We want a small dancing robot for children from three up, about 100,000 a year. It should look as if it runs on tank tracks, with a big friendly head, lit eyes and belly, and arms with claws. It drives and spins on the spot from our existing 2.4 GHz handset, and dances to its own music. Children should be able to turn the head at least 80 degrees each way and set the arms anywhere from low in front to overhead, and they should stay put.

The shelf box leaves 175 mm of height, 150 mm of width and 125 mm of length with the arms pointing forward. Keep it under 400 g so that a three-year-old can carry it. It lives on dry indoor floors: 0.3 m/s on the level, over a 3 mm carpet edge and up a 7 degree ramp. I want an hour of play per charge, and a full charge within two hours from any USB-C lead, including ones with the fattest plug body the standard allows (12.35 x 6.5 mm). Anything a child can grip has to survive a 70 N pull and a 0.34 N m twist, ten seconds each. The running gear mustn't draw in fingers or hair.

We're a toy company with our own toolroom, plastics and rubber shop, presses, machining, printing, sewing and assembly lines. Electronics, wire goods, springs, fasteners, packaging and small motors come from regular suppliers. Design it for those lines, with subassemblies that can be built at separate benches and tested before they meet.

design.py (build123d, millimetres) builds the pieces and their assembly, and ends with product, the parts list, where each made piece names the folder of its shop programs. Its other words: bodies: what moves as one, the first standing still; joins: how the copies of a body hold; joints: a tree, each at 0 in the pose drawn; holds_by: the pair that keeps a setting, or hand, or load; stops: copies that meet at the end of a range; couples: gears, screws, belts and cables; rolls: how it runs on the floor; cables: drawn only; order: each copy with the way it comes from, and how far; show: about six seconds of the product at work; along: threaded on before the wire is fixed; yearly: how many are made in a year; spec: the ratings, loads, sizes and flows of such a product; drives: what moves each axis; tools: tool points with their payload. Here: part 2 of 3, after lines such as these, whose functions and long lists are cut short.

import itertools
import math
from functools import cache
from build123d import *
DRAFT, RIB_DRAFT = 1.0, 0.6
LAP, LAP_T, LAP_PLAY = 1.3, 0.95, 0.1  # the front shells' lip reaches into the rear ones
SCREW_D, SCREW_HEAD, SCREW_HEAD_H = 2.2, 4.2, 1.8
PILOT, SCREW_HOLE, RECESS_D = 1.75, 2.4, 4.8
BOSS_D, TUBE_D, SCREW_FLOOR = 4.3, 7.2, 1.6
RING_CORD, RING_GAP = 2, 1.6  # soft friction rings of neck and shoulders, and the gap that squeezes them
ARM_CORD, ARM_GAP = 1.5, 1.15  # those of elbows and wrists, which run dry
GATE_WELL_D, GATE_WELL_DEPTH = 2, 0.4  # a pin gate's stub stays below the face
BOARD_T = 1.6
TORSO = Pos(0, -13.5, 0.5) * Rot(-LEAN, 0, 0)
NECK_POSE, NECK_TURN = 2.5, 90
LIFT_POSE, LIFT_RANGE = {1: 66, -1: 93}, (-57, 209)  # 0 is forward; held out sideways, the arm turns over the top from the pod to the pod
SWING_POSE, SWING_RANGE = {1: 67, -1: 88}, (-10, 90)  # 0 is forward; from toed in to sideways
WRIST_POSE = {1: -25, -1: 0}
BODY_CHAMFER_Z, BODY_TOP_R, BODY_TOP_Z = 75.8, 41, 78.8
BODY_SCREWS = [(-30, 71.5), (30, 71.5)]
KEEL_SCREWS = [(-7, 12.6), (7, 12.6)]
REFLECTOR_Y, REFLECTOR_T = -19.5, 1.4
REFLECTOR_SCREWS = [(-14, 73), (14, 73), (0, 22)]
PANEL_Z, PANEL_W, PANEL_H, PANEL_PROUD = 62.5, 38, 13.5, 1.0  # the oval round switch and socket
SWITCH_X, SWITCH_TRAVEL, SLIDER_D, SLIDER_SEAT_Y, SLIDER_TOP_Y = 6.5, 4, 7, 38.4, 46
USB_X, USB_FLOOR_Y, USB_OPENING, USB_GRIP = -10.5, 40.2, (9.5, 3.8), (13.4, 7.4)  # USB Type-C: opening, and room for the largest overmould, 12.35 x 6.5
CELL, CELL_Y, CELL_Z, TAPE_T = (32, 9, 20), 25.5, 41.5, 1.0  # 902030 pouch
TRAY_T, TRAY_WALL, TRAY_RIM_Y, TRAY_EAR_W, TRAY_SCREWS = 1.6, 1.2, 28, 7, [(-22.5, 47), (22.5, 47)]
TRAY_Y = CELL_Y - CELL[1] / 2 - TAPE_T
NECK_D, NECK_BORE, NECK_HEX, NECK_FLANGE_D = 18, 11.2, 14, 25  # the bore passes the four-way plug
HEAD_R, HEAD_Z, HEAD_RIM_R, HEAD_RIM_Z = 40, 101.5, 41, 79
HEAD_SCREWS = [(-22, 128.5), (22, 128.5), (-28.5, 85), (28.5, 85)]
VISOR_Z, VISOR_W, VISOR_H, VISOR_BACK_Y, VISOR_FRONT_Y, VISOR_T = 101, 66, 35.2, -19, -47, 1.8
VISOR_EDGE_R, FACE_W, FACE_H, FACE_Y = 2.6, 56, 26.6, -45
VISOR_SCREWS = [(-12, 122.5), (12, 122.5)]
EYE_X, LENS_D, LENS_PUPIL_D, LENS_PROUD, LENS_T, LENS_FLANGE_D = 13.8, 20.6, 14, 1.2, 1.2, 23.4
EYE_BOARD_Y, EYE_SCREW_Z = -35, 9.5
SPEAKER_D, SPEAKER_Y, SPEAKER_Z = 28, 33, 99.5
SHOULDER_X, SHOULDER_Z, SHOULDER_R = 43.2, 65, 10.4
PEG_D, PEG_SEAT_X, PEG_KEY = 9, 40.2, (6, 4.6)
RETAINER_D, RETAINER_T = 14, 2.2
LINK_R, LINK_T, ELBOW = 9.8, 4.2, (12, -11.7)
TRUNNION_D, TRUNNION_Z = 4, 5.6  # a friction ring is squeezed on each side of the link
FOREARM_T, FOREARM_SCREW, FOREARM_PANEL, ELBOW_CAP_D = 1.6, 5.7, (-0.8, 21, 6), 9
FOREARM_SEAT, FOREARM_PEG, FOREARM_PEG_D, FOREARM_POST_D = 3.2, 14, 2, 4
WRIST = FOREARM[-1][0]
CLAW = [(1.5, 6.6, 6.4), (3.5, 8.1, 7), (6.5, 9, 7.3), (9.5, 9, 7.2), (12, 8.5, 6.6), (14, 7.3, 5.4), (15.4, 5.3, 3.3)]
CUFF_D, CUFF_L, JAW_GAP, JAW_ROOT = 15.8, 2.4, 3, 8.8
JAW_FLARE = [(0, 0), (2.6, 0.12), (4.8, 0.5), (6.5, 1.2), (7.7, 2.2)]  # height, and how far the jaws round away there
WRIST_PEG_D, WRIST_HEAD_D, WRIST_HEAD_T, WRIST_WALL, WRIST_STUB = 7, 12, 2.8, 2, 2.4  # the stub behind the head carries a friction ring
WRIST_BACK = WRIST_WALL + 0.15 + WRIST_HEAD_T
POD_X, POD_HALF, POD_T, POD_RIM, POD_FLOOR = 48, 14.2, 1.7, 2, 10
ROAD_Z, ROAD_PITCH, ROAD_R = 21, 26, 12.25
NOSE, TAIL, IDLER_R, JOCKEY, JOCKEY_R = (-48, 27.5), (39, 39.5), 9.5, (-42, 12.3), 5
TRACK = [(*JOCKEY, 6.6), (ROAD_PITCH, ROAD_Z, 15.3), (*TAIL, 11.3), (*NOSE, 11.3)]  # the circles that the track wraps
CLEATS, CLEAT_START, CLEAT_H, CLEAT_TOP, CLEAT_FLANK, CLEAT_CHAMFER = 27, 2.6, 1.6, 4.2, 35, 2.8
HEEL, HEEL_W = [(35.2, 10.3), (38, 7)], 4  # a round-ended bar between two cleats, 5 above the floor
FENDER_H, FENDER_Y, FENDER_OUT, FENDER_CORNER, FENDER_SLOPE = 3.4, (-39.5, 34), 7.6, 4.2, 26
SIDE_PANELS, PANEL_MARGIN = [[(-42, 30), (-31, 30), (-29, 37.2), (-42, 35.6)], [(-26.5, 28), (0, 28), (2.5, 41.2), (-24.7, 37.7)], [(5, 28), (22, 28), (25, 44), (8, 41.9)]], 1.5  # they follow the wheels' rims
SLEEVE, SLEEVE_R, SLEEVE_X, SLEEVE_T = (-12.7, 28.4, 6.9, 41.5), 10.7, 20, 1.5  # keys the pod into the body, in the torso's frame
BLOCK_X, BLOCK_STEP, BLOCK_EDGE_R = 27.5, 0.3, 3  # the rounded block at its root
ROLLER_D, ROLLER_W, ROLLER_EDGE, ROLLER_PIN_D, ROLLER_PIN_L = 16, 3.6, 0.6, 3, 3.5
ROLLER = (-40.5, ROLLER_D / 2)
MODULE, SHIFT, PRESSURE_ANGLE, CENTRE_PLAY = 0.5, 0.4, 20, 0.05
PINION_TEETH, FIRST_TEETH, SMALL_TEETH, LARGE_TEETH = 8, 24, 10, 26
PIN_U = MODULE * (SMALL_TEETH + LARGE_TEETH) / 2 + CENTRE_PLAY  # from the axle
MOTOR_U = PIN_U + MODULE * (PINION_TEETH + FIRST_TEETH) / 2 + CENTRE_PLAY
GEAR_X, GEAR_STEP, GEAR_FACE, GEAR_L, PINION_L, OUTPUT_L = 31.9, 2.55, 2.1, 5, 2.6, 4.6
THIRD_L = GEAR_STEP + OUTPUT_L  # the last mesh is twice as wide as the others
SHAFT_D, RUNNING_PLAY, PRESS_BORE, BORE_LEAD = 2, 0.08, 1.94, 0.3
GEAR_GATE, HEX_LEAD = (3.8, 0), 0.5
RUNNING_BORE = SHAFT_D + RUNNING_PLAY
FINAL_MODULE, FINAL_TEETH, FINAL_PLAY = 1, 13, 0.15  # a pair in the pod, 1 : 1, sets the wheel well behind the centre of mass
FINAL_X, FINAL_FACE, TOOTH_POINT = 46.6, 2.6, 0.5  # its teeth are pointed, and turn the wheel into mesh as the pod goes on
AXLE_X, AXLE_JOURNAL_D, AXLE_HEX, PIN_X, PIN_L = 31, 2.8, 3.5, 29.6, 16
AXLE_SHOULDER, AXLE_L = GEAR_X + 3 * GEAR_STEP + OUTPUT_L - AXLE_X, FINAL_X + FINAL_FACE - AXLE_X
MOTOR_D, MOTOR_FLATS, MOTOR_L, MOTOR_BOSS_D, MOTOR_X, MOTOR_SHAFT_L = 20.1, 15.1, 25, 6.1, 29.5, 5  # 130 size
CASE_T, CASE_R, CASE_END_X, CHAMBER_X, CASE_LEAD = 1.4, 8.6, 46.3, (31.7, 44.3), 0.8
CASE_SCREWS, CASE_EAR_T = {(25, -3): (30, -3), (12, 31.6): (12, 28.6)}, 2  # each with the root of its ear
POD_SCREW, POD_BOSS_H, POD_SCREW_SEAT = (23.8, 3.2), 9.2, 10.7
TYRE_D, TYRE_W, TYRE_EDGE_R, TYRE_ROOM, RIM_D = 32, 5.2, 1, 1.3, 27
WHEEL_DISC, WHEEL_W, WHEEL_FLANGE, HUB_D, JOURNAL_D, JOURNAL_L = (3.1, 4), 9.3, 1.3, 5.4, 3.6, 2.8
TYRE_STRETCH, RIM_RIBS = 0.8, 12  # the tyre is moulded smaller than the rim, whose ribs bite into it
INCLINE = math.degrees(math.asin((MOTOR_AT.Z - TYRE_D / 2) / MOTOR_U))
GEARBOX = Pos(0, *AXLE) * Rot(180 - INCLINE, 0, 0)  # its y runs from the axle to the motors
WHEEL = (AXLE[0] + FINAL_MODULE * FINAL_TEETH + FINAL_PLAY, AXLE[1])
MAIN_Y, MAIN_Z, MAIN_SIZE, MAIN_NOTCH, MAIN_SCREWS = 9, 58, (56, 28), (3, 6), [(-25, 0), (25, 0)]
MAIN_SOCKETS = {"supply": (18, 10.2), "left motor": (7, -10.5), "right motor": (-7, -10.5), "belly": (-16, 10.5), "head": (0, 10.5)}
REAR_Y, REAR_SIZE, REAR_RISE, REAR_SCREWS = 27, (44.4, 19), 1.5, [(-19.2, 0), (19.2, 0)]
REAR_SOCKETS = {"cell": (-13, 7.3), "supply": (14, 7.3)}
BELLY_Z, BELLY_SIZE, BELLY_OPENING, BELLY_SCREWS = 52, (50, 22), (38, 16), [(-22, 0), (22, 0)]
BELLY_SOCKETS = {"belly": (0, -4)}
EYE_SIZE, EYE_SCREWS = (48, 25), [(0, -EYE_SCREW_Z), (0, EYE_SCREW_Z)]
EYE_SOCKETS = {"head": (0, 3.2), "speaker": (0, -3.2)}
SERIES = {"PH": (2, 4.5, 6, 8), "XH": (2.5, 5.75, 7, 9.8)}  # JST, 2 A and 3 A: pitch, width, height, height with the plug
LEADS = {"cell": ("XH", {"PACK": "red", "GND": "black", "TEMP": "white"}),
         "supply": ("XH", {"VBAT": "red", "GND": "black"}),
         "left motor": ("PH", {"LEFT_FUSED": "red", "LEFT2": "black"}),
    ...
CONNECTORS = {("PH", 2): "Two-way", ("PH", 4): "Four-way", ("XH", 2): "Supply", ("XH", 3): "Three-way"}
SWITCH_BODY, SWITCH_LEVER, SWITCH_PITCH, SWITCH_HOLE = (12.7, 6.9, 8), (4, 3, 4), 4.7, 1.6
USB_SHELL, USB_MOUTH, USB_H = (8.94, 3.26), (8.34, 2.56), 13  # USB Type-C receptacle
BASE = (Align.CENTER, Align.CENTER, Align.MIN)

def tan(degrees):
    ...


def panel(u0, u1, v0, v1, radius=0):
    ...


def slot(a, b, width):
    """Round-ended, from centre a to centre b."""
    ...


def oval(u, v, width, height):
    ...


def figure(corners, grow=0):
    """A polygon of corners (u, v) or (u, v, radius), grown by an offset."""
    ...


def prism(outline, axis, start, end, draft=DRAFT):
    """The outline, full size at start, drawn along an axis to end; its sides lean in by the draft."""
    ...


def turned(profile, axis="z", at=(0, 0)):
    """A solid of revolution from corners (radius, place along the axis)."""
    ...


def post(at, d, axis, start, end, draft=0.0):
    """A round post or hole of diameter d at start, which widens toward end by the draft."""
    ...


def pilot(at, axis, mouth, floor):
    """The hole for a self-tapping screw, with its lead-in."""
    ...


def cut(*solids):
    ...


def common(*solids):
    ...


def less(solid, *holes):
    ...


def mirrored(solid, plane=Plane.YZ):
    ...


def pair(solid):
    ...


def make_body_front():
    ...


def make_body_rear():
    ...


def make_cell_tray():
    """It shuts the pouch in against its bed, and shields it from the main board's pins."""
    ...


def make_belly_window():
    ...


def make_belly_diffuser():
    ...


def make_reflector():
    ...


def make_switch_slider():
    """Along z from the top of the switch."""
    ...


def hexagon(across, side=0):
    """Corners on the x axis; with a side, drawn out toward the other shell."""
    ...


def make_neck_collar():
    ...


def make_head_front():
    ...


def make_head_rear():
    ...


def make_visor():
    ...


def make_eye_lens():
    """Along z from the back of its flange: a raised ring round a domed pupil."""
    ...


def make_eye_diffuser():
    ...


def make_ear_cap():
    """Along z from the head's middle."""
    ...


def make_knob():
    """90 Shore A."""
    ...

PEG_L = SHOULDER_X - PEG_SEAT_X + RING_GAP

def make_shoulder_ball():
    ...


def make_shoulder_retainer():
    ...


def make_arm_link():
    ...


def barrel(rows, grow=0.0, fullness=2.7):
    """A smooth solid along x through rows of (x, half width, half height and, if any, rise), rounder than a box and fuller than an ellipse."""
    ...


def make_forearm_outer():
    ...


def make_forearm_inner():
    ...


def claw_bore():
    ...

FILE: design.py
def jaw_gap():
    tip = CLAW[-1][0] + 0.1
    with BuildPart() as gap:
        for z, flare in [(-z, flare) for z, flare in JAW_FLARE[:0:-1]] + JAW_FLARE:
            half, end = JAW_GAP / 2 + flare, tip - flare / 3
            side = [(JAW_ROOT - flare, half + 0.4, half), (end, half - 0.4, 2.6), (end, 10), (tip + 3, 10)]
            with BuildSketch(Plane.XY.offset(z)):
                add(figure(side + [(x, -y, *radius) for x, y, *radius in side[::-1]]))
        loft()
    return gap.part


@cache
def make_claw():
    """Along x from the wrist."""
    neck, head, end = WRIST_PEG_D / 2, WRIST_HEAD_D / 2, -WRIST_BACK - WRIST_STUB
    with BuildPart() as claw:
        add(barrel(CLAW, fullness=2.5))
        cut(jaw_gap())
        add(turned([(0, end), (neck - 0.3, end), (neck, end + 0.3), (neck, -WRIST_BACK), (head - 0.4, 0.1 - WRIST_BACK), (head, 0.5 - WRIST_BACK), (head, -WRIST_WALL - 0.2), (neck, -WRIST_WALL - 0.1), (neck, 0.1),
                    (CUFF_D / 2 - 0.3, 0.25), (CUFF_D / 2, 0.6), (CUFF_D / 2, CUFF_L - 0.4), (CUFF_D / 2 - 0.5, CUFF_L), (0, CUFF_L)], "x"))
        cut(claw_bore())
    return claw.part


# ================================================================ pods
def track_outline(inset):
    """The line of a belt round the track's circles."""
    normals = [math.atan2(b[1] - a[1], b[0] - a[0]) - math.acos((a[2] - b[2]) / math.dist(a[:2], b[:2])) for a, b in zip(TRACK, TRACK[1:] + TRACK[:1])]
    on = lambda c, t: (c[0] + (c[2] - inset) * math.cos(t), c[1] + (c[2] - inset) * math.sin(t))
    with BuildSketch() as sketch:
        with BuildLine():
            for k, circle in enumerate(TRACK):
                come, go = normals[k - 1], normals[k]
                ThreePointArc(on(circle, come), on(circle, come + (go - come) % math.tau / 2), on(circle, go))
                Line(on(circle, go), on(TRACK[(k + 1) % len(TRACK)], go))
        make_face()
    return sketch.sketch


TOP_SLOPE = math.degrees(math.atan2(TAIL[1] - NOSE[1], TAIL[0] - NOSE[0]))
TOP_RUN = Pos(0, *NOSE) * Rot(TOP_SLOPE, 0, 0) * Pos(0, -NOSE[0], TRACK[-1][2])  # z = 0 on the track's upper run


def cleat_places():
    wire = track_outline(-CLEAT_H).wire()
    start = wire.param_at_point(wire.vertices().sort_by_distance((NOSE[0], NOSE[1] + 2 * IDLER_R, 0))[0].center())
    for k in range(CLEATS):
        u = (start + CLEAT_START / wire.length + k / CLEATS) % 1
        at, along = wire.position_at(u), wire.tangent_at(u)
        yield Pos(0, at.X, at.Y) * Rot(math.degrees(math.atan2(-along.Y, -along.X)), 0, 0) * Pos(0, 0, -CLEAT_H)


def cleat():
    """One bar of the tread, along x from the seam, with its end sloped."""
    foot = CLEAT_TOP / 2 + (CLEAT_H + 1.3) * tan(CLEAT_FLANK)
    bar = prism(figure([(-foot, -1.3), (foot, -1.3), (CLEAT_TOP / 2, CLEAT_H), (-CLEAT_TOP / 2, CLEAT_H)]), "x", 0, POD_HALF)
    return common(bar, prism(figure([(-1, -2), (POD_HALF - 0.2, -2), (POD_HALF - 0.2, -0.5), (POD_HALF - CLEAT_CHAMFER - 0.6, CLEAT_H + 0.1), (-1, CLEAT_H + 0.1)]), "y", -6, 6, 0))


def fender_side(inset, depth):
    (front, rear), top = FENDER_Y, FENDER_H - inset
    run = (top + depth) * tan(FENDER_SLOPE)
    return figure([(front + inset / 2 - run, -depth), (rear - inset / 2 + run, -depth), (rear - inset / 2, top), (front + inset / 2, top)])


def fender(outer, inset=0.0):
    """The flat deck over the upper run, along x from the seam; the outer one ends short, with cut corners. With an inset, its hollow."""
    front, rear = FENDER_Y
    depth = 1.5 + inset
    if not outer:
        return TOP_RUN * prism(fender_side(inset, POD_RIM - 0.5 - inset / 1.4), "x", 0, POD_HALF - inset)
    x, c = FENDER_OUT + 3.6 - 1.7 * inset, FENDER_CORNER
    plan = figure([(-8, front - 9), (x - c - 7, front - 9), (x, front + c - 2), (x, rear - c + 2), (x - c - 7, rear + 9), (-8, rear + 9)])
    return TOP_RUN * common(prism(fender_side(inset, depth), "x", 0, POD_HALF), prism(plan, "z", -depth - 0.1, FENDER_H + 0.1, 35 if not inset else 20))


def wheels(outer):
    roads = [((k * ROAD_PITCH, ROAD_Z), ROAD_R) for k in (-1, 0, 1) if outer or k]
    return roads + [(NOSE, IDLER_R), (TAIL, IDLER_R)]


def false_wheel(at, r, outer):
    """A wheel in relief: rim, dished web with four spokes and slots, and hub."""
    top = POD_HALF - 0.4
    web, hub = top - 1.1, 2.6
    with BuildPart() as wheel:
        add(turned([(0, POD_FLOOR - 0.5), (r + 0.1, POD_FLOOR - 0.5), (r, top - 0.3), (r - 0.3, top), (r - 2, top), (r - 2.5, web), (hub + 0.7, web), (hub, top + 0.1), (0, top + 0.1)], "x"))
        ring = 0.53 * r
        groove = turned([(ring - 0.35, web - 0.4), (ring + 0.35, web - 0.4), (ring + 0.5, web + 0.2), (ring - 0.5, web + 0.2)], "x")
        cut(less(groove, prism(panel(-r, r, -1.6, 1.6), "x", 10, 15, 0), prism(panel(-1.6, 1.6, -r, r), "x", 10, 15, 0)))
        if outer:
            add([Rot(90 * k, 0, 0) * prism(panel(ring - 1.3, ring + 1.3, -0.5, 0.5), "x", web - 0.1, web + 0.5, 5) for k in range(4)])
    return Pos(0, *at) * wheel.part


def sleeve_outline(grow):
    y0, y1, z0, z1 = SLEEVE
    return panel(y0 - grow, y1 + grow, z0 - grow, z1 + grow, SLEEVE_R + grow)


def sleeve(grow, start, end):
    return TORSO * prism(sleeve_outline(grow), "x", start, end, RIB_DRAFT)


def under_gearbox(depth, start, end):
    return GEARBOX * prism(panel(-40, 60, depth, 60), "x", start, end, RIB_DRAFT)


def sleeve_hollow(thin=0.0):
    """The gearbox's end lies in it, on its flat side."""
    mouth, floor = POD_X - SLEEVE_X + thin, POD_FLOOR - thin
    return less(sleeve(0.2 - SLEEVE_T + thin, mouth, floor), under_gearbox(POD_BOSS_H - 0.13 + thin, floor - 0.5, mouth + 0.5))


def block_pocket(grow=0.0):
    with BuildPart() as pocket:
        add(common(sleeve(BLOCK_STEP - POD_T + grow, POD_FLOOR - POD_T - 1, POD_X - BLOCK_X - POD_T + grow), under_gearbox(POD_SCREW_SEAT - grow, 0, 25)))
        fillet(pocket.faces().filter_by(GeomType.PLANE).sort_by(SortBy.AREA)[-1].edges().filter_by(lambda edge: abs(edge.tangent_at().X) > 0.9), 1.2 + grow)
    return pocket.part


def sleeve_and_block():
    mouth = POD_X - SLEEVE_X
    with BuildPart() as block:
        add(sleeve(BLOCK_STEP + 0.1, 0, POD_X - BLOCK_X))
        fillet(block.faces().sort_by(Axis.X)[-1].edges(), BLOCK_EDGE_R)
        add(less(sleeve(0, POD_FLOOR - 0.5, mouth), under_gearbox(POD_SCREW_SEAT - 0.07, mouth + 0.5, POD_FLOOR - 1)))
    return block.part


def pod_room(outer, wall):
    with BuildPart() as room:
        add(prism(track_outline(wall), "x", 0, POD_FLOOR - wall))
        add(fender(outer, wall))
        if not outer:
            add(TOP_RUN * prism(fender_side(wall + 0.2, POD_T + 1), "x", 0, POD_FLOOR - wall - 0.1))
        hollows = [post(at, 2 * (r - wall) - 0.5, "x", POD_HALF - 1.7 - wall, 2, 2) for at, r in wheels(outer)]
        add(post(JOCKEY, 2 * (JOCKEY_R - wall) - 0.6, "x", POD_HALF - 1.9 - wall, 2, 2))
        add(hollows if outer else [less(hollow, sleeve(wall, POD_FLOOR - wall - 0.5, 20)) for hollow in hollows])
    return room.part


def journal_seat(well_d, face, floor):
    """The wheel's well, and beyond the face that its hub runs on, the bore for its journal."""
    r, bore = well_d / 2, JOURNAL_D / 2 + 0.08
    return turned([(0, 0), (r + face * tan(DRAFT), 0), (r, face), (bore + 0.4, face), (bore, face + 0.4), (bore - 0.02, floor), (0, floor)], "x", WHEEL)


def pod_slots(outer):
    """Where the roller, the drive wheel and the gearbox lie; they open to the seam."""
    mouth = prism(panel(ROLLER[0] - ROLLER_D / 2 - 2.5, ROLLER[0], 0, 11.4), "x", 0, ROLLER_W / 2 + 0.25)  # both mouths end square, without a feather edge
    slots = [post(ROLLER, ROLLER_D + 1.2, "x", ROLLER_W / 2 + 0.25, 0) + mouth, post(ROLLER, ROLLER_PIN_D + 0.25, "x", POD_FLOOR - POD_T - 0.5, 0, RIB_DRAFT)]
    if outer:
        hub = FINAL_X + WHEEL_W - POD_X
        mouth = prism(panel(WHEEL[0], WHEEL[0] + TYRE_D / 2 + TYRE_ROOM + 0.6, 0, 12), "x", 0, POD_FLOOR - POD_T)
        well = less(post(WHEEL, TYRE_D + 2 * TYRE_ROOM, "x", POD_FLOOR - POD_T, 0, DRAFT) + mouth, wheel_boss(hub + 0.15))
        return slots + [well, journal_seat(HUB_D + 3, hub + 0.15, hub + JOURNAL_L + 0.4)]
    return slots + [journal_seat(HUB_D + 3, POD_X - FINAL_X + 0.15, POD_FLOOR - POD_T - 0.5), GEARBOX * prism(slot((0, 0), (MOTOR_U, 0), 2 * CASE_R + 0.4), "x", 0, POD_FLOOR + 0.01, RIB_DRAFT)]


def wheel_boss(start):
    return post(WHEEL, HUB_D + 1, "x", start, 14, DRAFT)


def side_panels():
    rims = [post(at, 2 * (r + PANEL_MARGIN), "x", POD_FLOOR - 1, POD_FLOOR + 1) for at, r in wheels(True)]
    return [less(prism(figure(corners), "x", POD_FLOOR + 0.1, POD_FLOOR - 0.5, 0), *rims) for corners in SIDE_PANELS]


def pod_half(outer, bosses):
    """Along x from the seam."""
    bar = cleat()
    with BuildPart() as half:
        add(prism(track_outline(0), "x", 0, POD_HALF))
        add([place * bar for place in cleat_places()])
        if not outer:
            add(prism(slot(*HEEL, HEEL_W), "x", 0, POD_HALF - CLEAT_CHAMFER))  # catches the robot when it rocks back
        add(fender(outer))
        cut(prism(track_outline(POD_RIM - 0.1), "x", POD_HALF, POD_FLOOR))
        if outer:
            cut(*side_panels())
        add([false_wheel(at, r, outer) for at, r in wheels(outer)])
        add(turned([(0, POD_FLOOR - 0.5), (JOCKEY_R + 0.1, POD_FLOOR - 0.5), (JOCKEY_R, POD_HALF - 2), (2.7, POD_HALF - 1), (2.5, POD_HALF - 0.3), (0, POD_HALF - 0.3)], "x", JOCKEY))
        if not outer:
            add(sleeve_and_block())
            cut(sleeve_hollow(), block_pocket())
        add(post(ROLLER, ROLLER_PIN_D + 2.6, "x", POD_FLOOR - 0.5, 0, RIB_DRAFT))
        cut(less(pod_room(outer, POD_T), *bosses, wheel_boss(1), post(ROLLER, ROLLER_PIN_D + 2.4, "x", -1, POD_HALF, RIB_DRAFT)))
        cut(*pod_slots(outer))
    return half.part


POD_SPIGOT = 1.2  # the outer half's bosses locate in the inner half's


@cache
def make_left_pod_outer():
    with BuildPart() as half:
        add(pod_half(True, [post(at, BOSS_D, "x", -1, 14, RIB_DRAFT) for at in (NOSE, TAIL)]))
        add([post(at, BOSS_D, "x", -POD_SPIGOT, 0, RIB_DRAFT) for at in (NOSE, TAIL)])
        cut(*[pilot(at, "x", -POD_SPIGOT, POD_FLOOR + 2) for at in (NOSE, TAIL)])
    return half.part


def pod_recesses(grow=0.0):
    return [post(at, RECESS_D - 0.3 + 2 * grow, "x", POD_SPIGOT + SCREW_FLOOR - grow, POD_HALF + 1, RIB_DRAFT) for at in (NOSE, TAIL)]


INNER_POD = Rot(INCLINE, 0, 0)  # the inner halves are drawn with the sleeve's screw hole along z


def sleeve_screw_hole(reach=3):
    return GEARBOX * post((POD_X - POD_SCREW[0], POD_SCREW[1]), SCREW_HOLE, "z", POD_BOSS_H - 0.5, POD_SCREW_SEAT + reach)


@cache
def make_right_pod_inner():
    with BuildPart() as half:
        add(pod_half(False, [post(at, TUBE_D - 0.3, "x", -1, 14, RIB_DRAFT) for at in (NOSE, TAIL)]))
        cut(*pod_recesses())
        cut(*[turned([(0, 0), (BOSS_D / 2 + 0.3, 0), (BOSS_D / 2 + 0.08, 0.3), (BOSS_D / 2 + 0.08, POD_SPIGOT), (SCREW_HOLE / 2, POD_SPIGOT), (SCREW_HOLE / 2, 4), (0, 4)], "x", at) for at in (NOSE, TAIL)])
        cut(sleeve_screw_hole())
    with BuildPart() as turned_half:
        add(INNER_POD * half.part)
    return turned_half.part


@cache
def make_right_pod_outer():
    return mirrored(make_left_pod_outer())


@cache
def make_left_pod_inner():
    return mirrored(make_right_pod_inner())


@cache
def make_roller():
    r, half, pin, end = ROLLER_D / 2, ROLLER_W / 2, ROLLER_PIN_D / 2, ROLLER_W / 2 + ROLLER_PIN_L
    side = [(r, half - ROLLER_EDGE), (r - ROLLER_EDGE, half), (r - 1.6, half), (r - 1.9, 0.8), (3, 0.8), (2.7, half), (pin, half), (pin, end - 0.3), (pin - 0.3, end), (0, end)]
    with BuildPart() as roller:
        add(turned(side + [(u, -h) for u, h in side[::-1]]))
    return roller.part


# ================================================================ drive
def teeth(count, shift, phase=0.0, module=MODULE, share=1.0):
    """An involute spur gear's outline, with a tooth on x turned by phase pitches; its teeth have that share of their thickness."""
    pitch, alpha = module * count / 2, math.radians(PRESSURE_ANGLE)
    addendum = 0.9 if shift > 0 else 1.15 if shift < 0 else 1
    base, root, tip = pitch * math.cos(alpha), pitch + module * (shift - 1.25), pitch + module * (shift + addendum)
    involute = lambda a: math.tan(a) - a
    half = lambda r: share * ((math.pi / 2 + 2 * shift * math.tan(alpha) - 0.04) / count + involute(alpha) - involute(math.acos(min(base / r, 1))))
    low = max(base, root)
    with BuildSketch() as sketch:
        with BuildLine():
            for k in range(count):
                at = lambda r, way, k=k: (r * math.cos(math.tau * (k + phase) / count + way * half(r)), r * math.sin(math.tau * (k + phase) / count + way * half(r)))
                for way in (-1, 1):
                    ThreePointArc(at(low, way), at((low + tip) / 2, way), at(tip, way))
                    if low > root:
                        Line(at(root, way), at(low, way))
                Line(at(tip, -1), at(tip, 1))
                Line(at(root, 1), at(root, -1, k + 1))
        make_face()
    return sketch.sketch


def gear_bore(d, length):
    """With a lead-in at each end."""
    return turned([(0, 0), (d / 2 + 0.15, 0), (d / 2, BORE_LEAD), (d / 2, length - BORE_LEAD), (d / 2 + 0.15, length), (0, length)])


def gate_well():
    return post(GEAR_GATE, GATE_WELL_D, "z", GATE_WELL_DEPTH, -0.1, 10)


@cache
def make_pinion():
    with BuildPart() as gear:
        extrude(teeth(PINION_TEETH, SHIFT), PINION_L, dir=(0, 0, 1))
        cut(gear_bore(PRESS_BORE, PINION_L))
    return gear.part


def compound_gear(count, length):
    with BuildPart() as gear:
        extrude(teeth(count, -SHIFT, 0.5), GEAR_FACE, dir=(0, 0, 1))
        extrude(teeth(SMALL_TEETH, SHIFT), length, dir=(0, 0, 1))
        cut(gear_bore(RUNNING_BORE, length), gate_well())
    return gear.part


@cache
def make_first_gear():
    return compound_gear(FIRST_TEETH, GEAR_L)


@cache
def make_second_gear():
    return compound_gear(LARGE_TEETH, GEAR_L)


@cache
def make_third_gear():
    return compound_gear(LARGE_TEETH, THIRD_L)


def output_gear_hollow():
    """Cores the gear between hub and rim."""
    return turned([(2.4, OUTPUT_L), (2.5, 2), (4.2, 2), (4.3, OUTPUT_L)])


@cache
def make_output_gear():
    with BuildPart() as gear:
        extrude(teeth(LARGE_TEETH, -SHIFT, 0.5), OUTPUT_L - 0.3, dir=(0, 0, 1))
        Cylinder(2.6, OUTPUT_L, align=BASE)
        cut(output_gear_hollow())
        cut(gear_bore(PRESS_BORE, OUTPUT_L), gate_well())
    return gear.part


@cache
def make_axle():
    """The output gear is pressed over a knurl up to the journal's shoulder, and the drive gear flush onto the hexagon."""
    r, head = AXLE_HEX / 2, AXLE_L - FINAL_FACE
    with BuildPart() as axle:
        add(turned([(0, 0), (SHAFT_D / 2 - 0.2, 0), (SHAFT_D / 2, 0.2), (SHAFT_D / 2, AXLE_SHOULDER), (AXLE_JOURNAL_D / 2, AXLE_SHOULDER), (AXLE_JOURNAL_D / 2, head), (0, head)]))
        add(common(prism(hexagon(AXLE_HEX), "z", head, AXLE_L, 0), turned([(0, 0), (r + 0.4, 0), (r + 0.4, AXLE_L - 0.5), (r - 0.1, AXLE_L), (0, AXLE_L)])))
    return axle.part


def final_teeth(point, back):
    """The teeth of the pair in the pod, from their pointed ends at z = point to z = back."""
    full = point + math.copysign(TOOTH_POINT, back - point)
    with BuildPart() as gear:
        for z, share in ((point, 0.35), (full, 1), (back, 1)):
            with BuildSketch(Plane.XY.offset(z)):
                add(teeth(FINAL_TEETH, 0, module=FINAL_MODULE, share=share))
        loft(ruled=True)
    return gear.part


@cache
def make_drive_gear():
    with BuildPart() as gear:
        add(final_teeth(FINAL_FACE, 0))
        cut(prism(hexagon(AXLE_HEX - 0.05), "z", 0, FINAL_FACE, 0), turned([(0, 0), (AXLE_HEX / 2 + 0.4, 0), (AXLE_HEX / 2 - 0.1, HEX_LEAD), (0, HEX_LEAD)]))
        cut(gate_well())
    return gear.part


@cache
def make_drive_wheel():
    """Along z from the end of its gear; it runs on its own journals between the pod's halves."""
    r, hub, journal, (disc, flange), end = RIM_D / 2, HUB_D / 2, JOURNAL_D / 2, WHEEL_DISC, WHEEL_W + JOURNAL_L
    web = disc + 1.4
    with BuildPart() as wheel:
        add(turned([(0, -JOURNAL_L), (journal - 0.3, -JOURNAL_L), (journal, 0.3 - JOURNAL_L), (journal, disc), (r + WHEEL_FLANGE, disc), (r + WHEEL_FLANGE, flange), (r + 0.05, flange), (r - 0.02, WHEEL_W - 0.4),
                    (r - 0.4, WHEEL_W), (r - 1.4, WHEEL_W), (r - 1.6, web), (hub + 0.1, web), (hub, WHEEL_W), (journal, WHEEL_W), (journal - 0.03, end - 0.3), (journal - 0.3, end), (0, end)]))
        add(final_teeth(0, disc))
        add([Rot(0, 0, 60 * k) * prism(panel(2.2, r - 1, -0.6, 0.6), "z", web - 0.1, WHEEL_W - 1) for k in range(6)])
        add([Rot(0, 0, 360 / RIM_RIBS * (k + 0.5)) * prism(panel(r - 0.5, r + 0.35, -0.5, 0.5), "z", flange, WHEEL_W - 1, RIB_DRAFT) for k in range(RIM_RIBS)])
        cut(turned([(hub + 0.2, 0), (hub + 0.3, disc - 1), (hub + 1.3, disc - 1), (hub + 1.4, 0)]), post((0, 0), 1.5, "z", 1, end, RIB_DRAFT))  # cored against sinks
    return wheel.part


@cache
def make_tyre():
    with BuildPart() as tyre:
        Cylinder(TYRE_D / 2, TYRE_W, align=BASE)
        fillet(tyre.edges().filter_by(GeomType.CIRCLE), TYRE_EDGE_R)
        Cylinder((RIM_D - TYRE_STRETCH) / 2, TYRE_W, align=BASE, mode=Mode.SUBTRACT)
    return tyre.part


def band(x0, x1, y0=-20, y1=45):
    """A slice of the gearbox between two cross walls, drafted from its seam."""
    return prism(panel(x0, x1, y0, y1), "z", 0, min(17, 80 * min(abs(x1 - x0), abs(y1 - y0)) / 2), RIB_DRAFT)


def motor_outline(grow):
    with BuildSketch() as sketch:
        with Locations((MOTOR_U, 0)):
            Circle(MOTOR_D / 2 + grow)
            Rectangle(2 * MOTOR_D, MOTOR_FLATS + 2 * grow, mode=Mode.INTERSECT)
    return sketch.sketch


def case_room(grow=0.0):
    """Motor bays, the bay of their terminals, and the gear chambers."""
    back = MOTOR_X - MOTOR_L - 0.1
    bays = common(prism(motor_outline(0.1 + grow), "x", -40, 40, 0), band(-MOTOR_X - 0.1 - grow, MOTOR_X + 0.1 + grow))
    chamber = common(prism(slot((0, 0), (MOTOR_U, 0), 2 * (CASE_R - CASE_T + grow)), "x", 25, 50, 0), band(CHAMBER_X[0] - grow, CHAMBER_X[1] + grow))
    if grow:
        return [bays, *pair(chamber)]
    rib = lambda x0, x1, y, half: prism(panel(x0, x1, y - half, y + half), "z", 9, -1, RIB_DRAFT)
    lead_in = prism(panel(CHAMBER_X[0] - 0.3, CHAMBER_X[1] + 0.3, -3, MOTOR_U - 4), "z", 0, 0.8, 25)
    return [less(bays, *pair(rib(back - 1.5, back + 0.05, MOTOR_U, 5))),
            *pair(less(chamber + lead_in, rib(CHAMBER_X[0] - 1, GEAR_X + GEAR_STEP - 0.05, 0, 2.1)))]


def case_seats():
    """Half bores in the seam, for the motors' bosses, the gear pins and the axles."""
    return [post((MOTOR_U, 0), MOTOR_BOSS_D + 0.1, "x", -CHAMBER_X[0] - 0.5, CHAMBER_X[0] + 0.5),
            *pair(post((PIN_U, 0), SHAFT_D + 0.04, "x", MOTOR_X - 1, PIN_X + PIN_L + 0.1)), *pair(post((0, 0), RUNNING_BORE, "x", AXLE_X - 0.2, CHAMBER_X[1] - 1)),
            *pair(post((0, 0), AXLE_JOURNAL_D + RUNNING_PLAY, "x", CHAMBER_X[1] - 1, CASE_END_X + 1))]


def case_end():
    """Round a gear chamber, with a lead-in for the pod."""
    with BuildPart() as end:
        add(prism(slot((0, 0), (MOTOR_U, 0), 2 * CASE_R), "x", 25, CASE_END_X + 0.1, 0))
        chamfer(end.faces().sort_by(Axis.X)[-1].edges(), CASE_LEAD + 0.1)
    return end.part


def pod_pilots():
    return pair(pilot(POD_SCREW, "z", POD_BOSS_H, 2))


@cache
def make_gearbox_half():
    """Both halves are alike: each has the screws' bosses on one side and their holes on the other."""
    with BuildPart() as case:
        add(common(prism(motor_outline(0.1 + CASE_T), "x", -40, 40, 0), band(-CHAMBER_X[0] + 0.3, CHAMBER_X[0] - 0.3)))
        add(pair(common(case_end(), band(MOTOR_X - 0.2, CASE_END_X))))
        add(pair(prism(slot(POD_SCREW, (POD_SCREW[0], POD_SCREW[1] + 5), BOSS_D + 0.3), "z", 0, POD_BOSS_H)))
        for at, root in CASE_SCREWS.items():
            add([prism(slot(at, root, BOSS_D + 0.1), "z", 0, 5.5), mirrored(prism(slot(at, root, 5.4), "z", 0, CASE_EAR_T))])
        cut(*case_room())
        cut(*case_seats())
        cut(*[pilot(at, "z", 0, 5.5) for at in CASE_SCREWS], *[post((-x, y), SCREW_HOLE, "z", 0, CASE_EAR_T) for x, y in CASE_SCREWS], *pod_pilots())
        cut(*[prism(slot((x, MOTOR_U - 3), (x, MOTOR_U + 3), 2.4), "z", 7, 10, 0) for x in (-15, -10, 10, 15)])  # cooling slots
        cut(prism(slot((0, MOTOR_U - 2.5), (0, MOTOR_U + 2.5), 5), "z", 7, 10, 0))  # for the motors' leads
    return case.part

# ================================================================ boards and bought parts
def board(outline, screws):
    with BuildPart() as laminate:
        extrude(outline, BOARD_T, dir=(0, 0, 1))
        cut(*[post(at, SCREW_HOLE, "z", 0, BOARD_T) for at in screws])
    return laminate.part


def main_corners():
    (w, h), (dx, dy) = (v / 2 for v in MAIN_SIZE), MAIN_NOTCH
    return [(-w, -h), (w, -h), (w, h - dy - dx), (w - dx, h - dy), (w - dx, h), (dx - w, h), (dx - w, h - dy), (-w, h - dy - dx)]


def rear_corners():
    w, h = (v / 2 for v in REAR_SIZE)
    return [(-w, -h - REAR_RISE), (w, -h - REAR_RISE), (w, h - REAR_RISE), (-w, h - REAR_RISE)]


def belly_corners():
    w, h = (v / 2 for v in BELLY_SIZE)
    return [(-w, -h), (w, -h), (w, h), (-w, h)]


def eye_corners():
    w, h = (v / 2 for v in EYE_SIZE)
    return [(6 - w, -h), (w - 6, -h), (w, 6 - h), (w, h - 6), (w - 6, h), (6 - w, h), (-w, h - 6), (-w, 6 - h)]


def make_main_board():
    return board(figure(main_corners()), MAIN_SCREWS)


def make_rear_board():
    return less(board(figure(rear_corners()), REAR_SCREWS), *[post((SWITCH_X + k * SWITCH_PITCH, 0), SWITCH_HOLE, "z", 0, BOARD_T) for k in (-1, 0, 1)])


def make_belly_board():
    return board(figure(belly_corners()), BELLY_SCREWS)


def make_eye_board():
    return board(figure(eye_corners()), EYE_SCREWS)


@cache
def make_socket(series, ways):
    """JST top-entry header, with the slot for the plug's key."""
    pitch, width, height, _ = SERIES[series]
    length = (ways + 1) * pitch
    with BuildPart() as socket:
        Box(length, width, height, align=BASE)
        with Locations((0, 0, 1.5)):
            Box(length - 1, width - 1, height, align=BASE, mode=Mode.SUBTRACT)
            with Locations((0, width / 2, 0)):
                Box(1.2, 2, height, align=BASE, mode=Mode.SUBTRACT)
    return socket.part


@cache
def make_plug(series, ways):
    pitch, width, _, top = SERIES[series]
    length = (ways + 1) * pitch
    with BuildPart() as plug:
        with Locations((0, 0, 1.5)):
            Box(length - 0.96, width - 0.96, top - 1.5, align=BASE)
            with Locations((0, width / 2 - 0.5, 0)):
                Box(1.1, 1, top - 1.5, align=BASE)
        with Locations((0, 0, top - 1)):
            Box(length, width, 1, align=BASE)
    return plug.part


def make_usb_socket():
    with BuildPart() as socket:
        extrude(oval(0, 0, *USB_SHELL), USB_H, dir=(0, 0, 1))
        cut(prism(oval(0, 0, *USB_MOUTH), "z", USB_H, USB_H - 6.2, 0))
        Box(6.7, 0.7, USB_H - 1.2, align=BASE)  # tongue
    return socket.part


def make_switch_body():
    x, y, _ = SWITCH_LEVER
    with BuildPart() as body:
        Box(*SWITCH_BODY, align=BASE)
        with Locations((0, 0, SWITCH_BODY[2])):
            Box(x + SWITCH_TRAVEL, y + 0.2, 2, mode=Mode.SUBTRACT)
    return body.part


def make_switch_lever():
    x, y, z = SWITCH_LEVER
    with BuildPart() as lever:
        with Locations((0, 0, SWITCH_BODY[2] - 0.95)):
            Box(x, y, z + 0.95, align=BASE)
    return lever.part


def make_motor():
    """The can's front lies on z = 0, the shaft points to +z."""
    with BuildPart() as motor:
        with BuildSketch():
            Circle(MOTOR_D / 2)
            Rectangle(MOTOR_D + 1, MOTOR_FLATS, mode=Mode.INTERSECT)
        extrude(amount=-MOTOR_L)
        fillet(motor.faces().sort_by(Axis.Z)[-1].edges(), 0.9)
        Cylinder(MOTOR_BOSS_D / 2, 1.6, align=BASE)
        Cylinder(SHAFT_D / 2 + 0.02, 5.2, mode=Mode.SUBTRACT)
        with Locations((0, 0, -MOTOR_L - 1.5)):
            Cylinder(MOTOR_BOSS_D / 2, 1.5, align=BASE)  # rear bearing
        with Locations((-6.6, 0, -MOTOR_L - 3), (6.6, 0, -MOTOR_L - 3)):
            Box(0.4, 2, 3, align=BASE)  # terminals
    return motor.part


def make_motor_shaft():
    with BuildPart() as shaft:
        with Locations((0, 0, -2.5)):
            Cylinder(SHAFT_D / 2, 2.5 + MOTOR_SHAFT_L, align=BASE)
        chamfer(shaft.edges().group_by(Axis.Z)[-1], 0.2)
    return shaft.part


def make_gear_pin():
    with BuildPart() as pin:
        Cylinder(SHAFT_D / 2, PIN_L, align=BASE)
        chamfer(pin.edges().filter_by(GeomType.CIRCLE), 0.2)
    return pin.part


def make_cell():
    with BuildPart() as cell:
        Box(*CELL)
        fillet(cell.edges().filter_by(Axis.X), 2)
    return cell.part


def make_foam_tape():
    with BuildPart() as tape:
        Box(CELL[0] - 8, TAPE_T, CELL[2] - 5)
    return tape.part


def make_speaker():
    """The rim lies on z = 0, the sound goes to +z."""
    r = SPEAKER_D / 2
    with BuildPart() as speaker:
        add(turned([(0, -1.4), (4.9, -1.8), (r - 2, -0.5), (r - 2, 0), (r, 0), (r, -1.1), (r - 2.3, -1.1), (11.4, -3.1), (6.75, -3.1), (6.75, -5), (0, -5)]))
    return speaker.part


def make_ring(bore, cord=RING_CORD):
    with BuildPart() as ring:
        Torus((bore + cord) / 2, cord / 2)
    return ring.part


@cache
def make_screw(length):
    r, head = SCREW_D / 2, SCREW_HEAD / 2
    with BuildPart() as screw:
        add(turned([(0, -length), (0.2, -length), (r, 1.76 - length), (r, 0), (head, 0), (head, 1.05), (1.4, SCREW_HEAD_H), (0, SCREW_HEAD_H)]))
        with Locations((0, 0, SCREW_HEAD_H)):
            Box(2.2, 0.5, 2, mode=Mode.SUBTRACT)
            Box(0.5, 2.2, 2, mode=Mode.SUBTRACT)
    return screw.part


# ================================================================ where the pieces stand
HEAD = TORSO * Rot(0, 0, NECK_POSE)
SIDES = {1: "left", -1: "right"}
FORWARD, BACKWARD = Rot(90, 0, 0), Rot(-90, 0, 0)  # a piece's z toward the front or the back


def outward(side):
    return Rot(0, 90 * side, 0)


def shoulder_at(side):
    return TORSO * Pos(side * SHOULDER_X, 0, SHOULDER_Z) * Rot(-LIFT_POSE[side], 0, 0) * Rot(0, 0 if side > 0 else 180, 0)


def forearm_at(side):
    return shoulder_at(side) * Pos(*ELBOW) * Rot(0, 0, SWING_POSE[side] - 90)


def on_shaft(side, x, u):
    """In the gearbox, z outward and x along the line of the shafts."""
    return GEARBOX * Pos(side * x, u, 0) * outward(side) * Rot(0, 0, 90)


def wheel_at(side):
    """z outward, and turned into mesh with the drive gear."""
    return Pos(side * FINAL_X, *WHEEL) * Rot(INCLINE - 180, 0, 0) * outward(side) * Rot(0, 0, 90)


def connector(lead):
    series, signals = LEADS[lead]
    return series, len(signals)


def sockets_of(kind):
    return {key: place for key, place in SOCKETS.items() if connector(key[1]) == kind}


MAIN_BOARD = TORSO * Pos(0, MAIN_Y + BOARD_T, MAIN_Z) * FORWARD
REAR_BOARD = TORSO * Pos(0, REAR_Y - BOARD_T, PANEL_Z) * BACKWARD
BELLY_BOARD = TORSO * Pos(0, REFLECTOR_Y + REFLECTOR_T + BOARD_T, BELLY_Z) * FORWARD
EYE_BOARD = HEAD * Pos(0, EYE_BOARD_Y + BOARD_T, VISOR_Z) * FORWARD
UNDERSIDE = Rot(0, 180, 0)
SOCKETS = {**{("main", lead): MAIN_BOARD * Pos(x, y, BOARD_T) for lead, (x, y) in MAIN_SOCKETS.items()},
           **{("rear", lead): REAR_BOARD * Pos(x, -y, 0) * UNDERSIDE for lead, (x, y) in REAR_SOCKETS.items()},
           **{("belly", lead): BELLY_BOARD * Pos(x, y, 0) * UNDERSIDE for lead, (x, y) in BELLY_SOCKETS.items()},
           **{("eye", lead): EYE_BOARD * Pos(x, y, 0) * UNDERSIDE for lead, (x, y) in EYE_SOCKETS.items()}}
SWITCH = REAR_BOARD * Pos(SWITCH_X, 0, BOARD_T)
LEVER = SWITCH * Pos(-SWITCH_TRAVEL / 2, 0, 0)  # on

SHORT, MEDIUM, LONG = 6.5, 9.5, 13
SHORT_SCREWS = {
    "keel": [TORSO * Pos(x, LAP + SCREW_FLOOR, z) * BACKWARD for x, z in KEEL_SCREWS],
    "reflector": [TORSO * Pos(x, REFLECTOR_Y + REFLECTOR_T, z) * BACKWARD for x, z in REFLECTOR_SCREWS],
    "belly board": [BELLY_BOARD * Pos(*at) * UNDERSIDE for at in BELLY_SCREWS],
    "main board": [MAIN_BOARD * Pos(*at, BOARD_T) for at in MAIN_SCREWS],
    "rear board": [REAR_BOARD * Pos(*at) * UNDERSIDE for at in REAR_SCREWS],
    "cell tray": [TORSO * Pos(x, TRAY_Y - TRAY_T, z) * FORWARD for x, z in TRAY_SCREWS],
    "eye board": [EYE_BOARD * Pos(*at) * UNDERSIDE for at in EYE_SCREWS],
    "visor": [HEAD * Pos(x, VISOR_BACK_Y, z) * BACKWARD for x, z in VISOR_SCREWS],
    "gearbox below": [GEARBOX * Pos(-x, y, CASE_EAR_T) for x, y in CASE_SCREWS],
    "gearbox above": [GEARBOX * UNDERSIDE * Pos(-x, y, CASE_EAR_T) for x, y in CASE_SCREWS],
    "pods": [GEARBOX * Pos(side * POD_SCREW[0], POD_SCREW[1], POD_SCREW_SEAT) for side in SIDES],
}
MEDIUM_SCREWS = {
    "body": [TORSO * Pos(x, LAP + SCREW_FLOOR, z) * BACKWARD for x, z in BODY_SCREWS],
    "head": [HEAD * Pos(x, LAP + SCREW_FLOOR, z) * BACKWARD for x, z in HEAD_SCREWS],
    **{f"{name} pod": [Pos(side * (POD_X - POD_SPIGOT - SCREW_FLOOR), *at) * outward(-side) for at in (NOSE, TAIL)] for side, name in SIDES.items()},
    **{f"{name} forearm": [forearm_at(side) * Pos(FOREARM_SCREW, -FOREARM_SEAT, 0) * FORWARD] for side, name in SIDES.items()},
}

if __name__ == "__main__":
    lens_y = FACE_Y + VISOR_T + LENS_T
    assembly = Compound(children=[
        TORSO * make_body_front(),  # Body front-1
        TORSO * make_body_rear(),  # Body rear-1
        TORSO * make_belly_window(),  # Belly window-1
        TORSO * make_belly_diffuser(),  # Belly diffuser-1
        TORSO * make_reflector(),  # Reflector-1
        BELLY_BOARD * make_belly_board(),  # Belly board-1
        MAIN_BOARD * make_main_board(),  # Main board-1
        REAR_BOARD * make_rear_board(),  # Rear board-1
        REAR_BOARD * Pos(USB_X, 0, BOARD_T) * make_usb_socket(),  # USB socket-1
        SWITCH * make_switch_body(),  # Switch body-1
        LEVER * make_switch_lever(),  # Switch lever-1
        LEVER * Pos(0, 0, SWITCH_BODY[2]) * make_switch_slider(),  # Switch slider-1
        TORSO * Pos(0, CELL_Y, CELL_Z) * make_cell(),  # Cell-1
        TORSO * Pos(0, TRAY_Y + TAPE_T / 2, CELL_Z) * make_foam_tape(),  # Foam tape-1
        TORSO * make_cell_tray(),  # Cell tray-1
        *[place * make_socket("PH", 2) for place in sockets_of(("PH", 2)).values()],  # Two-way socket
        *[place * make_plug("PH", 2) for place in sockets_of(("PH", 2)).values()],  # Two-way plug
        *[place * make_socket("PH", 4) for place in sockets_of(("PH", 4)).values()],  # Four-way socket
        *[place * make_plug("PH", 4) for place in sockets_of(("PH", 4)).values()],  # Four-way plug
        *[place * make_socket("XH", 2) for place in sockets_of(("XH", 2)).values()],  # Supply socket
        *[place * make_plug("XH", 2) for place in sockets_of(("XH", 2)).values()],  # Supply plug
        *[place * make_socket("XH", 3) for place in sockets_of(("XH", 3)).values()],  # Three-way socket
        *[place * make_plug("XH", 3) for place in sockets_of(("XH", 3)).values()],  # Three-way plug
        HEAD * make_neck_collar(),  # Neck collar-1
        HEAD * Pos(0, 0, BODY_TOP_Z - 0.15 + RING_GAP / 2) * make_ring(NECK_D),  # Neck ring-1
        HEAD * make_head_front(),  # Head front-1
        HEAD * make_head_rear(),  # Head rear-1
        HEAD * make_visor(),  # Visor-1
        *[HEAD * Pos(side * EYE_X, lens_y, VISOR_Z) * FORWARD * make_eye_lens() for side in SIDES],  # Eye lens
        *[HEAD * Pos(side * EYE_X, lens_y, VISOR_Z) * FORWARD * make_eye_diffuser() for side in SIDES],  # Eye diffuser
        EYE_BOARD * make_eye_board(),  # Eye board-1
        *[HEAD * Pos(0, 0, HEAD_Z) * outward(side) * make_ear_cap() for side in SIDES],  # Ear cap
        HEAD * make_knob(),  # Knob-1
        HEAD * Pos(0, SPEAKER_Y, SPEAKER_Z) * BACKWARD * make_speaker(),  # Speaker-1
        *[shoulder_at(side) * make_shoulder_ball() for side in SIDES],  # Shoulder ball
        *[shoulder_at(side) * make_shoulder_retainer() for side in SIDES],  # Shoulder retainer
        *[shoulder_at(side) * Pos(RING_GAP / 2 - PEG_L, 0, 0) * outward(1) * make_ring(PEG_D) for side in SIDES],  # Shoulder ring
        *[shoulder_at(side) * make_arm_link() for side in SIDES],  # Arm link
        *[forearm_at(side) * Pos(0, 0, face * (LINK_T + ARM_GAP) / 2) * make_ring(TRUNNION_D, ARM_CORD) for face in (1, -1) for side in SIDES],  # Elbow ring
        *[forearm_at(side) * make_forearm_outer() for side in SIDES],  # Forearm outer
        *[forearm_at(side) * make_forearm_inner() for side in SIDES],  # Forearm inner
        *[forearm_at(side) * Pos(WRIST, 0, 0) * Rot(WRIST_POSE[side], 0, 0) * make_claw() for side in SIDES],  # Claw
        *[forearm_at(side) * Pos(WRIST - WRIST_BACK - WRIST_STUB / 2, 0, 0) * outward(1) * make_ring(WRIST_PEG_D, ARM_CORD) for side in SIDES],  # Wrist ring
        Pos(POD_X, 0, 0) * make_left_pod_outer(),  # Left pod outer-1
        Pos(POD_X, 0, 0) * Rot(-INCLINE, 0, 0) * make_left_pod_inner(),  # Left pod inner-1
        Pos(-POD_X, 0, 0) * make_right_pod_outer(),  # Right pod outer-1
        Pos(-POD_X, 0, 0) * Rot(-INCLINE, 0, 0) * make_right_pod_inner(),  # Right pod inner-1
        *[Pos(side * POD_X, *ROLLER) * outward(side) * make_roller() for side in SIDES],  # Roller
        *[GEARBOX * turn * make_gearbox_half() for turn in (Pos(), UNDERSIDE)],  # Gearbox half
        *[on_shaft(side, MOTOR_X, MOTOR_U) * make_motor() for side in SIDES],  # Motor
        *[on_shaft(side, MOTOR_X, MOTOR_U) * make_motor_shaft() for side in SIDES],  # Motor shaft
        *[on_shaft(side, MOTOR_X + MOTOR_SHAFT_L - PINION_L, MOTOR_U) * make_pinion() for side in SIDES],  # Pinion
        *[on_shaft(side, PIN_X, PIN_U) * make_gear_pin() for side in SIDES],  # Gear pin
        *[on_shaft(side, GEAR_X, PIN_U) * make_first_gear() for side in SIDES],  # First gear
        *[on_shaft(side, GEAR_X + GEAR_STEP, 0) * make_second_gear() for side in SIDES],  # Second gear
        *[on_shaft(side, GEAR_X + 2 * GEAR_STEP, PIN_U) * make_third_gear() for side in SIDES],  # Third gear
        *[on_shaft(side, GEAR_X + 3 * GEAR_STEP, 0) * make_output_gear() for side in SIDES],  # Output gear
        *[on_shaft(side, AXLE_X, 0) * make_axle() for side in SIDES],  # Axle
        *[on_shaft(side, FINAL_X, 0) * make_drive_gear() for side in SIDES],  # Drive gear
        *[wheel_at(side) * make_drive_wheel() for side in SIDES],  # Drive wheel
        *[wheel_at(side) * Pos(0, 0, WHEEL_DISC[1]) * make_tyre() for side in SIDES],  # Tyre
        *[place * make_screw(SHORT) for places in SHORT_SCREWS.values() for place in places],  # Short screw
        *[place * make_screw(MEDIUM) for places in MEDIUM_SCREWS.values() for place in places],  # Shell screw
        *[shoulder_at(side) * Pos(-PEG_L - RETAINER_T, 0, 0) * outward(-1) * make_screw(LONG) for side in SIDES],  # Shoulder screw
    ])


# ================================================================ the product
def spot(frame, x=0, y=0, z=0):
    return [round(v, 3) for v in (frame * Pos(x, y, z)).position]


def way(frame, x=0, y=0, z=0):
    return [round(v, 5) for v in ((frame * Pos(x, y, z)).position - frame.position).normalized()]


def numbered(name, groups):
    """The names of a piece's copies, by the groups that they stand in."""
    numbers = itertools.count(1)
    return {key: [f"{name}-{next(numbers)}" for _ in places] for key, places in groups.items()}


def of(side, *names):
    return [f"{name}-{1 if side > 0 else 2}" for name in names]


def second(side, name):
    return f"{name}-{3 if side > 0 else 4}"


SCREWS = {**numbered("Short screw", SHORT_SCREWS), **numbered("Shell screw", MEDIUM_SCREWS)}
SCREW_PLACES = {**SHORT_SCREWS, **MEDIUM_SCREWS}
SOCKET, PLUG = ({key: f"{word} {part}-{n}" for kind, word in CONNECTORS.items() for n, key in enumerate(sockets_of(kind), 1)} for part in ("socket", "plug"))
BOARDS = {"main": "Main board-1", "rear": "Rear board-1", "belly": "Belly board-1", "eye": "Eye board-1"}
BLUE, GREY, BLACK, WHITE = "#3ba6e6 plastic", "#3c3c3a plastic", "#161616 plastic", "#f2f2ee plastic"
MADE = {
    "ABS": {"Body front": BLUE, "Body rear": BLUE, "Head front": BLUE, "Head rear": BLUE, "Switch slider": BLUE, "Shoulder ball": BLUE, "Forearm outer": BLUE, "Forearm inner": BLUE,
            "Visor": GREY, "Ear cap": GREY, "Left pod outer": GREY, "Left pod inner": GREY, "Right pod outer": GREY, "Right pod inner": GREY, "Gearbox half": GREY, "Cell tray": GREY, "Reflector": WHITE},
    "PC": {"Belly window": "clear", "Eye lens": "clear"},
    "PP": {"Belly diffuser": "#d9a2fa plastic", "Eye diffuser": "#14e8e4 plastic"},  # both are milky white, and have these colours only when lit
    "PVC": {"Claw": BLACK},
    "TPE": {"Knob": BLACK, "Tyre": BLACK},
    "acetal (POM)": {"Arm link": BLACK, "Roller": GREY, "Drive wheel": GREY, "Neck collar": WHITE, "Shoulder retainer": WHITE, "Pinion": WHITE, "First gear": WHITE, "Second gear": WHITE, "Third gear": WHITE, "Output gear": WHITE, "Drive gear": WHITE},
    "cold-heading steel C10C": {"Axle": "nickel"},
    "FR4": dict.fromkeys(["Main board", "Rear board", "Belly board", "Eye board"], "green plastic"),
}
MOTOR = "small brushed DC motor 130, 3.7 V, 13000 rpm, 3 ohm, shaft 2 x 5"
SLIDE_SWITCH = "slide switch SPDT 3 A, 12.7 x 6.9, 4 mm travel, lever 4"
MOTOR_TORQUE, MOTOR_STALL, MOTOR_RPM, GEAR_EFFICIENCY = 0.0007, 0.002, 10500, 0.6  # N m running and at 0.9 A, and rpm on a level floor
BOUGHT = {
    "Motor": {"bought": MOTOR, "finish": "zinc steel", "material": "steel", "grams": 16.7},
    "Motor shaft": {"bought": MOTOR, "finish": "steel", "material": "steel", "grams": 0.2},
    "Cell": {"bought": "lithium polymer pouch cell 902030, 3.7 V 500 mAh, 10C discharge, 1C charge, with protection circuit and 10k thermistor, three leads", "finish": "aluminium", "grams": 11},
    "Foam tape": {"bought": "double-sided foam tape 24 x 15 x 1", "finish": "white foam", "material": "foam", "grams": 0.1},
    "Speaker": {"bought": "mylar-cone toy speaker, 28 mm, 8 ohm, 0.5 W", "finish": "blackened steel", "grams": 5.5},
    "Switch body": {"bought": SLIDE_SWITCH, "finish": "zinc steel", "grams": 1.5},
    "Switch lever": {"bought": SLIDE_SWITCH, "finish": BLACK, "grams": 0.3},
    "USB socket": {"bought": "USB Type-C receptacle, vertical, 6 pins, 5 V 3 A", "finish": "nickel", "grams": 0.9},
    "Two-way socket": {"bought": "JST PH header B2B-PH-K, 2 A", "finish": WHITE, "material": "PA6", "grams": 0.12},
    "Two-way plug": {"bought": "JST PH plug PHR-2, 2 A", "finish": WHITE, "material": "PA6", "grams": 0.1},
    "Supply socket": {"bought": "JST XH header B2B-XH-A, 3 A", "finish": WHITE, "material": "PA6", "grams": 0.25},
    "Supply plug": {"bought": "JST XH plug XHP-2, 3 A", "finish": WHITE, "material": "PA6", "grams": 0.2},
    "Three-way socket": {"bought": "JST XH header B3B-XH-A, 3 A", "finish": WHITE, "material": "PA6", "grams": 0.33},
    "Three-way plug": {"bought": "JST XH plug XHP-3, 3 A", "finish": WHITE, "material": "PA6", "grams": 0.28},
    "Four-way socket": {"bought": "JST PH header B4B-PH-K, 2 A", "finish": WHITE, "material": "PA6", "grams": 0.22},
    "Four-way plug": {"bought": "JST PH plug PHR-4, 2 A", "finish": WHITE, "material": "PA6", "grams": 0.2},
    "Neck ring": {"bought": f"ORING {NECK_D}x{RING_CORD}"},
    "Shoulder ring": {"bought": f"ORING {PEG_D}x{RING_CORD}"},
    "Elbow ring": {"bought": f"ORING {TRUNNION_D}x{ARM_CORD}"},
    "Wrist ring": {"bought": f"ORING {WRIST_PEG_D}x{ARM_CORD}"},
    "Gear pin": {"bought": f"ISO2338 {SHAFT_D}x{PIN_L}"},
    "Short screw": {"bought": f"TAPPING {SCREW_D}x{SHORT}"},
    "Shell screw": {"bought": f"TAPPING {SCREW_D}x{MEDIUM}"},
    "Shoulder screw": {"bought": f"TAPPING {SCREW_D}x{LONG}"},
}
FRONT, BACK = way(TORSO, y=-1), way(TORSO, y=1)
STAGE = LARGE_TEETH / SMALL_TEETH


def side_bodies(side, name):
    return {f"{name} shoulder": of(side, "Shoulder ball", "Shoulder retainer", "Shoulder ring", "Arm link", "Elbow ring", "Shoulder screw") + [second(side, "Elbow ring")],
            f"{name} forearm": of(side, "Forearm outer", "Forearm inner") + SCREWS[f"{name} forearm"],
            f"{name} claw": of(side, "Claw", "Wrist ring"),
            f"{name} wheel": of(side, "Drive wheel", "Tyre"),
            f"{name} axle": of(side, "Axle", "Output gear", "Drive gear"),
            f"{name} third gear": of(side, "Third gear"),
            f"{name} second gear": of(side, "Second gear"),
            f"{name} first gear": of(side, "First gear"),
            f"{name} rotor": of(side, "Motor shaft", "Pinion"),
            f"{name} roller": of(side, "Roller")}


def hinge(name, on, moves, at, axis, **more):
    return {"name": name, "type": "hinge", "on": on, "moves": moves, "at": at, "axis": axis, **more}


def from_pose(limits, pose):
    return [limit - pose for limit in limits]


def side_joints(side, name):
    arm = forearm_at(side)
    shafts = {"axle": (FINAL_X, 0), "third gear": (GEAR_X + 2 * GEAR_STEP, PIN_U), "second gear": (GEAR_X + GEAR_STEP, 0), "first gear": (GEAR_X, PIN_U), "rotor": (GEAR_X, MOTOR_U)}
    return [hinge(f"{name} shoulder", "chassis", f"{name} shoulder", spot(shoulder_at(side)), [-1, 0, 0], range=from_pose(LIFT_RANGE, LIFT_POSE[side]), holds_by=[*of(side, "Shoulder ring"), "Body front-1"],
                  after={f"{name} elbow": SWING_RANGE[1] - SWING_POSE[side]}),
            hinge(f"{name} elbow", f"{name} shoulder", f"{name} forearm", spot(arm), way(arm, z=1), range=from_pose(SWING_RANGE, SWING_POSE[side]), holds_by=of(side, "Elbow ring", "Forearm outer"),
                  after={f"{name} shoulder": 20 - LIFT_POSE[side]}),
            hinge(f"{name} wrist", f"{name} forearm", f"{name} claw", spot(arm, WRIST), way(arm, x=1), holds_by=of(side, "Wrist ring", "Forearm outer")),
            hinge(f"{name} wheel", "chassis", f"{name} wheel", spot(wheel_at(side)), [1, 0, 0]),
            *[hinge(f"{name} {part}", "chassis", f"{name} {part}", spot(on_shaft(side, x, u)), [1, 0, 0]) for part, (x, u) in shafts.items()],
            hinge(f"{name} roller", "chassis", f"{name} roller", [side * POD_X, *ROLLER], [1, 0, 0])]


def side_stops(side, name):
    return [{"joint": f"{name} shoulder", "at": at, "between": [*of(side, "Forearm inner"), f"{name.capitalize()} pod outer-1"]} for at in from_pose(LIFT_RANGE, LIFT_POSE[side])] + [
        {"joint": f"{name} elbow", "at": at, "between": of(side, "Arm link", half)} for at, half in zip(from_pose(SWING_RANGE, SWING_POSE[side]), ("Forearm inner", "Forearm outer"))]


def side_couples(side, name):
    meshes = [("wheel", "Drive wheel", "axle", "Drive gear", 1), ("axle", "Output gear", "third gear", "Third gear", STAGE), ("third gear", "Third gear", "second gear", "Second gear", STAGE),
              ("second gear", "Second gear", "first gear", "First gear", STAGE), ("first gear", "First gear", "rotor", "Pinion", FIRST_TEETH / PINION_TEETH)]
    return [{"follows": f"{name} {fast}", "drive": f"{name} {slow}", "ratio": -ratio, "between": of(side, small, large)} for slow, large, fast, small, ratio in meshes]


# ---------------------------------------------------------------- wiring
WIRE_D, SUPPLY_WIRE_D = 0.8, 1.1  # 28 and 24 AWG


def contacts(board, lead):
    """Where the wires leave a plug, from pin 1 on; z points along them."""
    series, ways = connector(lead)
    pitch, _, _, top = SERIES[series]
    return [SOCKETS[board, lead] * Pos((pin - (ways - 1) / 2) * pitch, 0, top) for pin in range(ways)]


def wire(colour, start, points, end, bodies=None, d=WIRE_D):
    """From one terminal to another, each with its z along the wire, through points between them."""
    run = [start.position, *[place.position for place in points], end.position]
    ways = [way(start, z=1), *[way(Pos(), *((b - a).normalized() + (c - b).normalized())) for a, b, c in zip(run, run[1:], run[2:])], way(end, z=-1)]
    return {"d": d, "finish": f"{colour} plastic", "through": [[body, spot(Pos(at)), along] for body, at, along in zip(bodies or ["chassis"] * len(run), run, ways)]}


def run(lead, starts, route, ends, bodies=None, d=WIRE_D):
    """A lead's wires, pin to like pin. route: the frame and middle of each place that they pass, and the step there from one wire to the next."""
    colours = LEADS[lead][1].values()
    for pin, (colour, start, end) in enumerate(zip(colours, starts, ends)):
        k = pin - (len(colours) - 1) / 2
        yield wire(colour, start, [frame * Pos(Vector(middle) + Vector(step) * k) for frame, middle, step in route], end, bodies, d)


def within(frame, *places):
    return [(frame, middle, step) for middle, step in places]
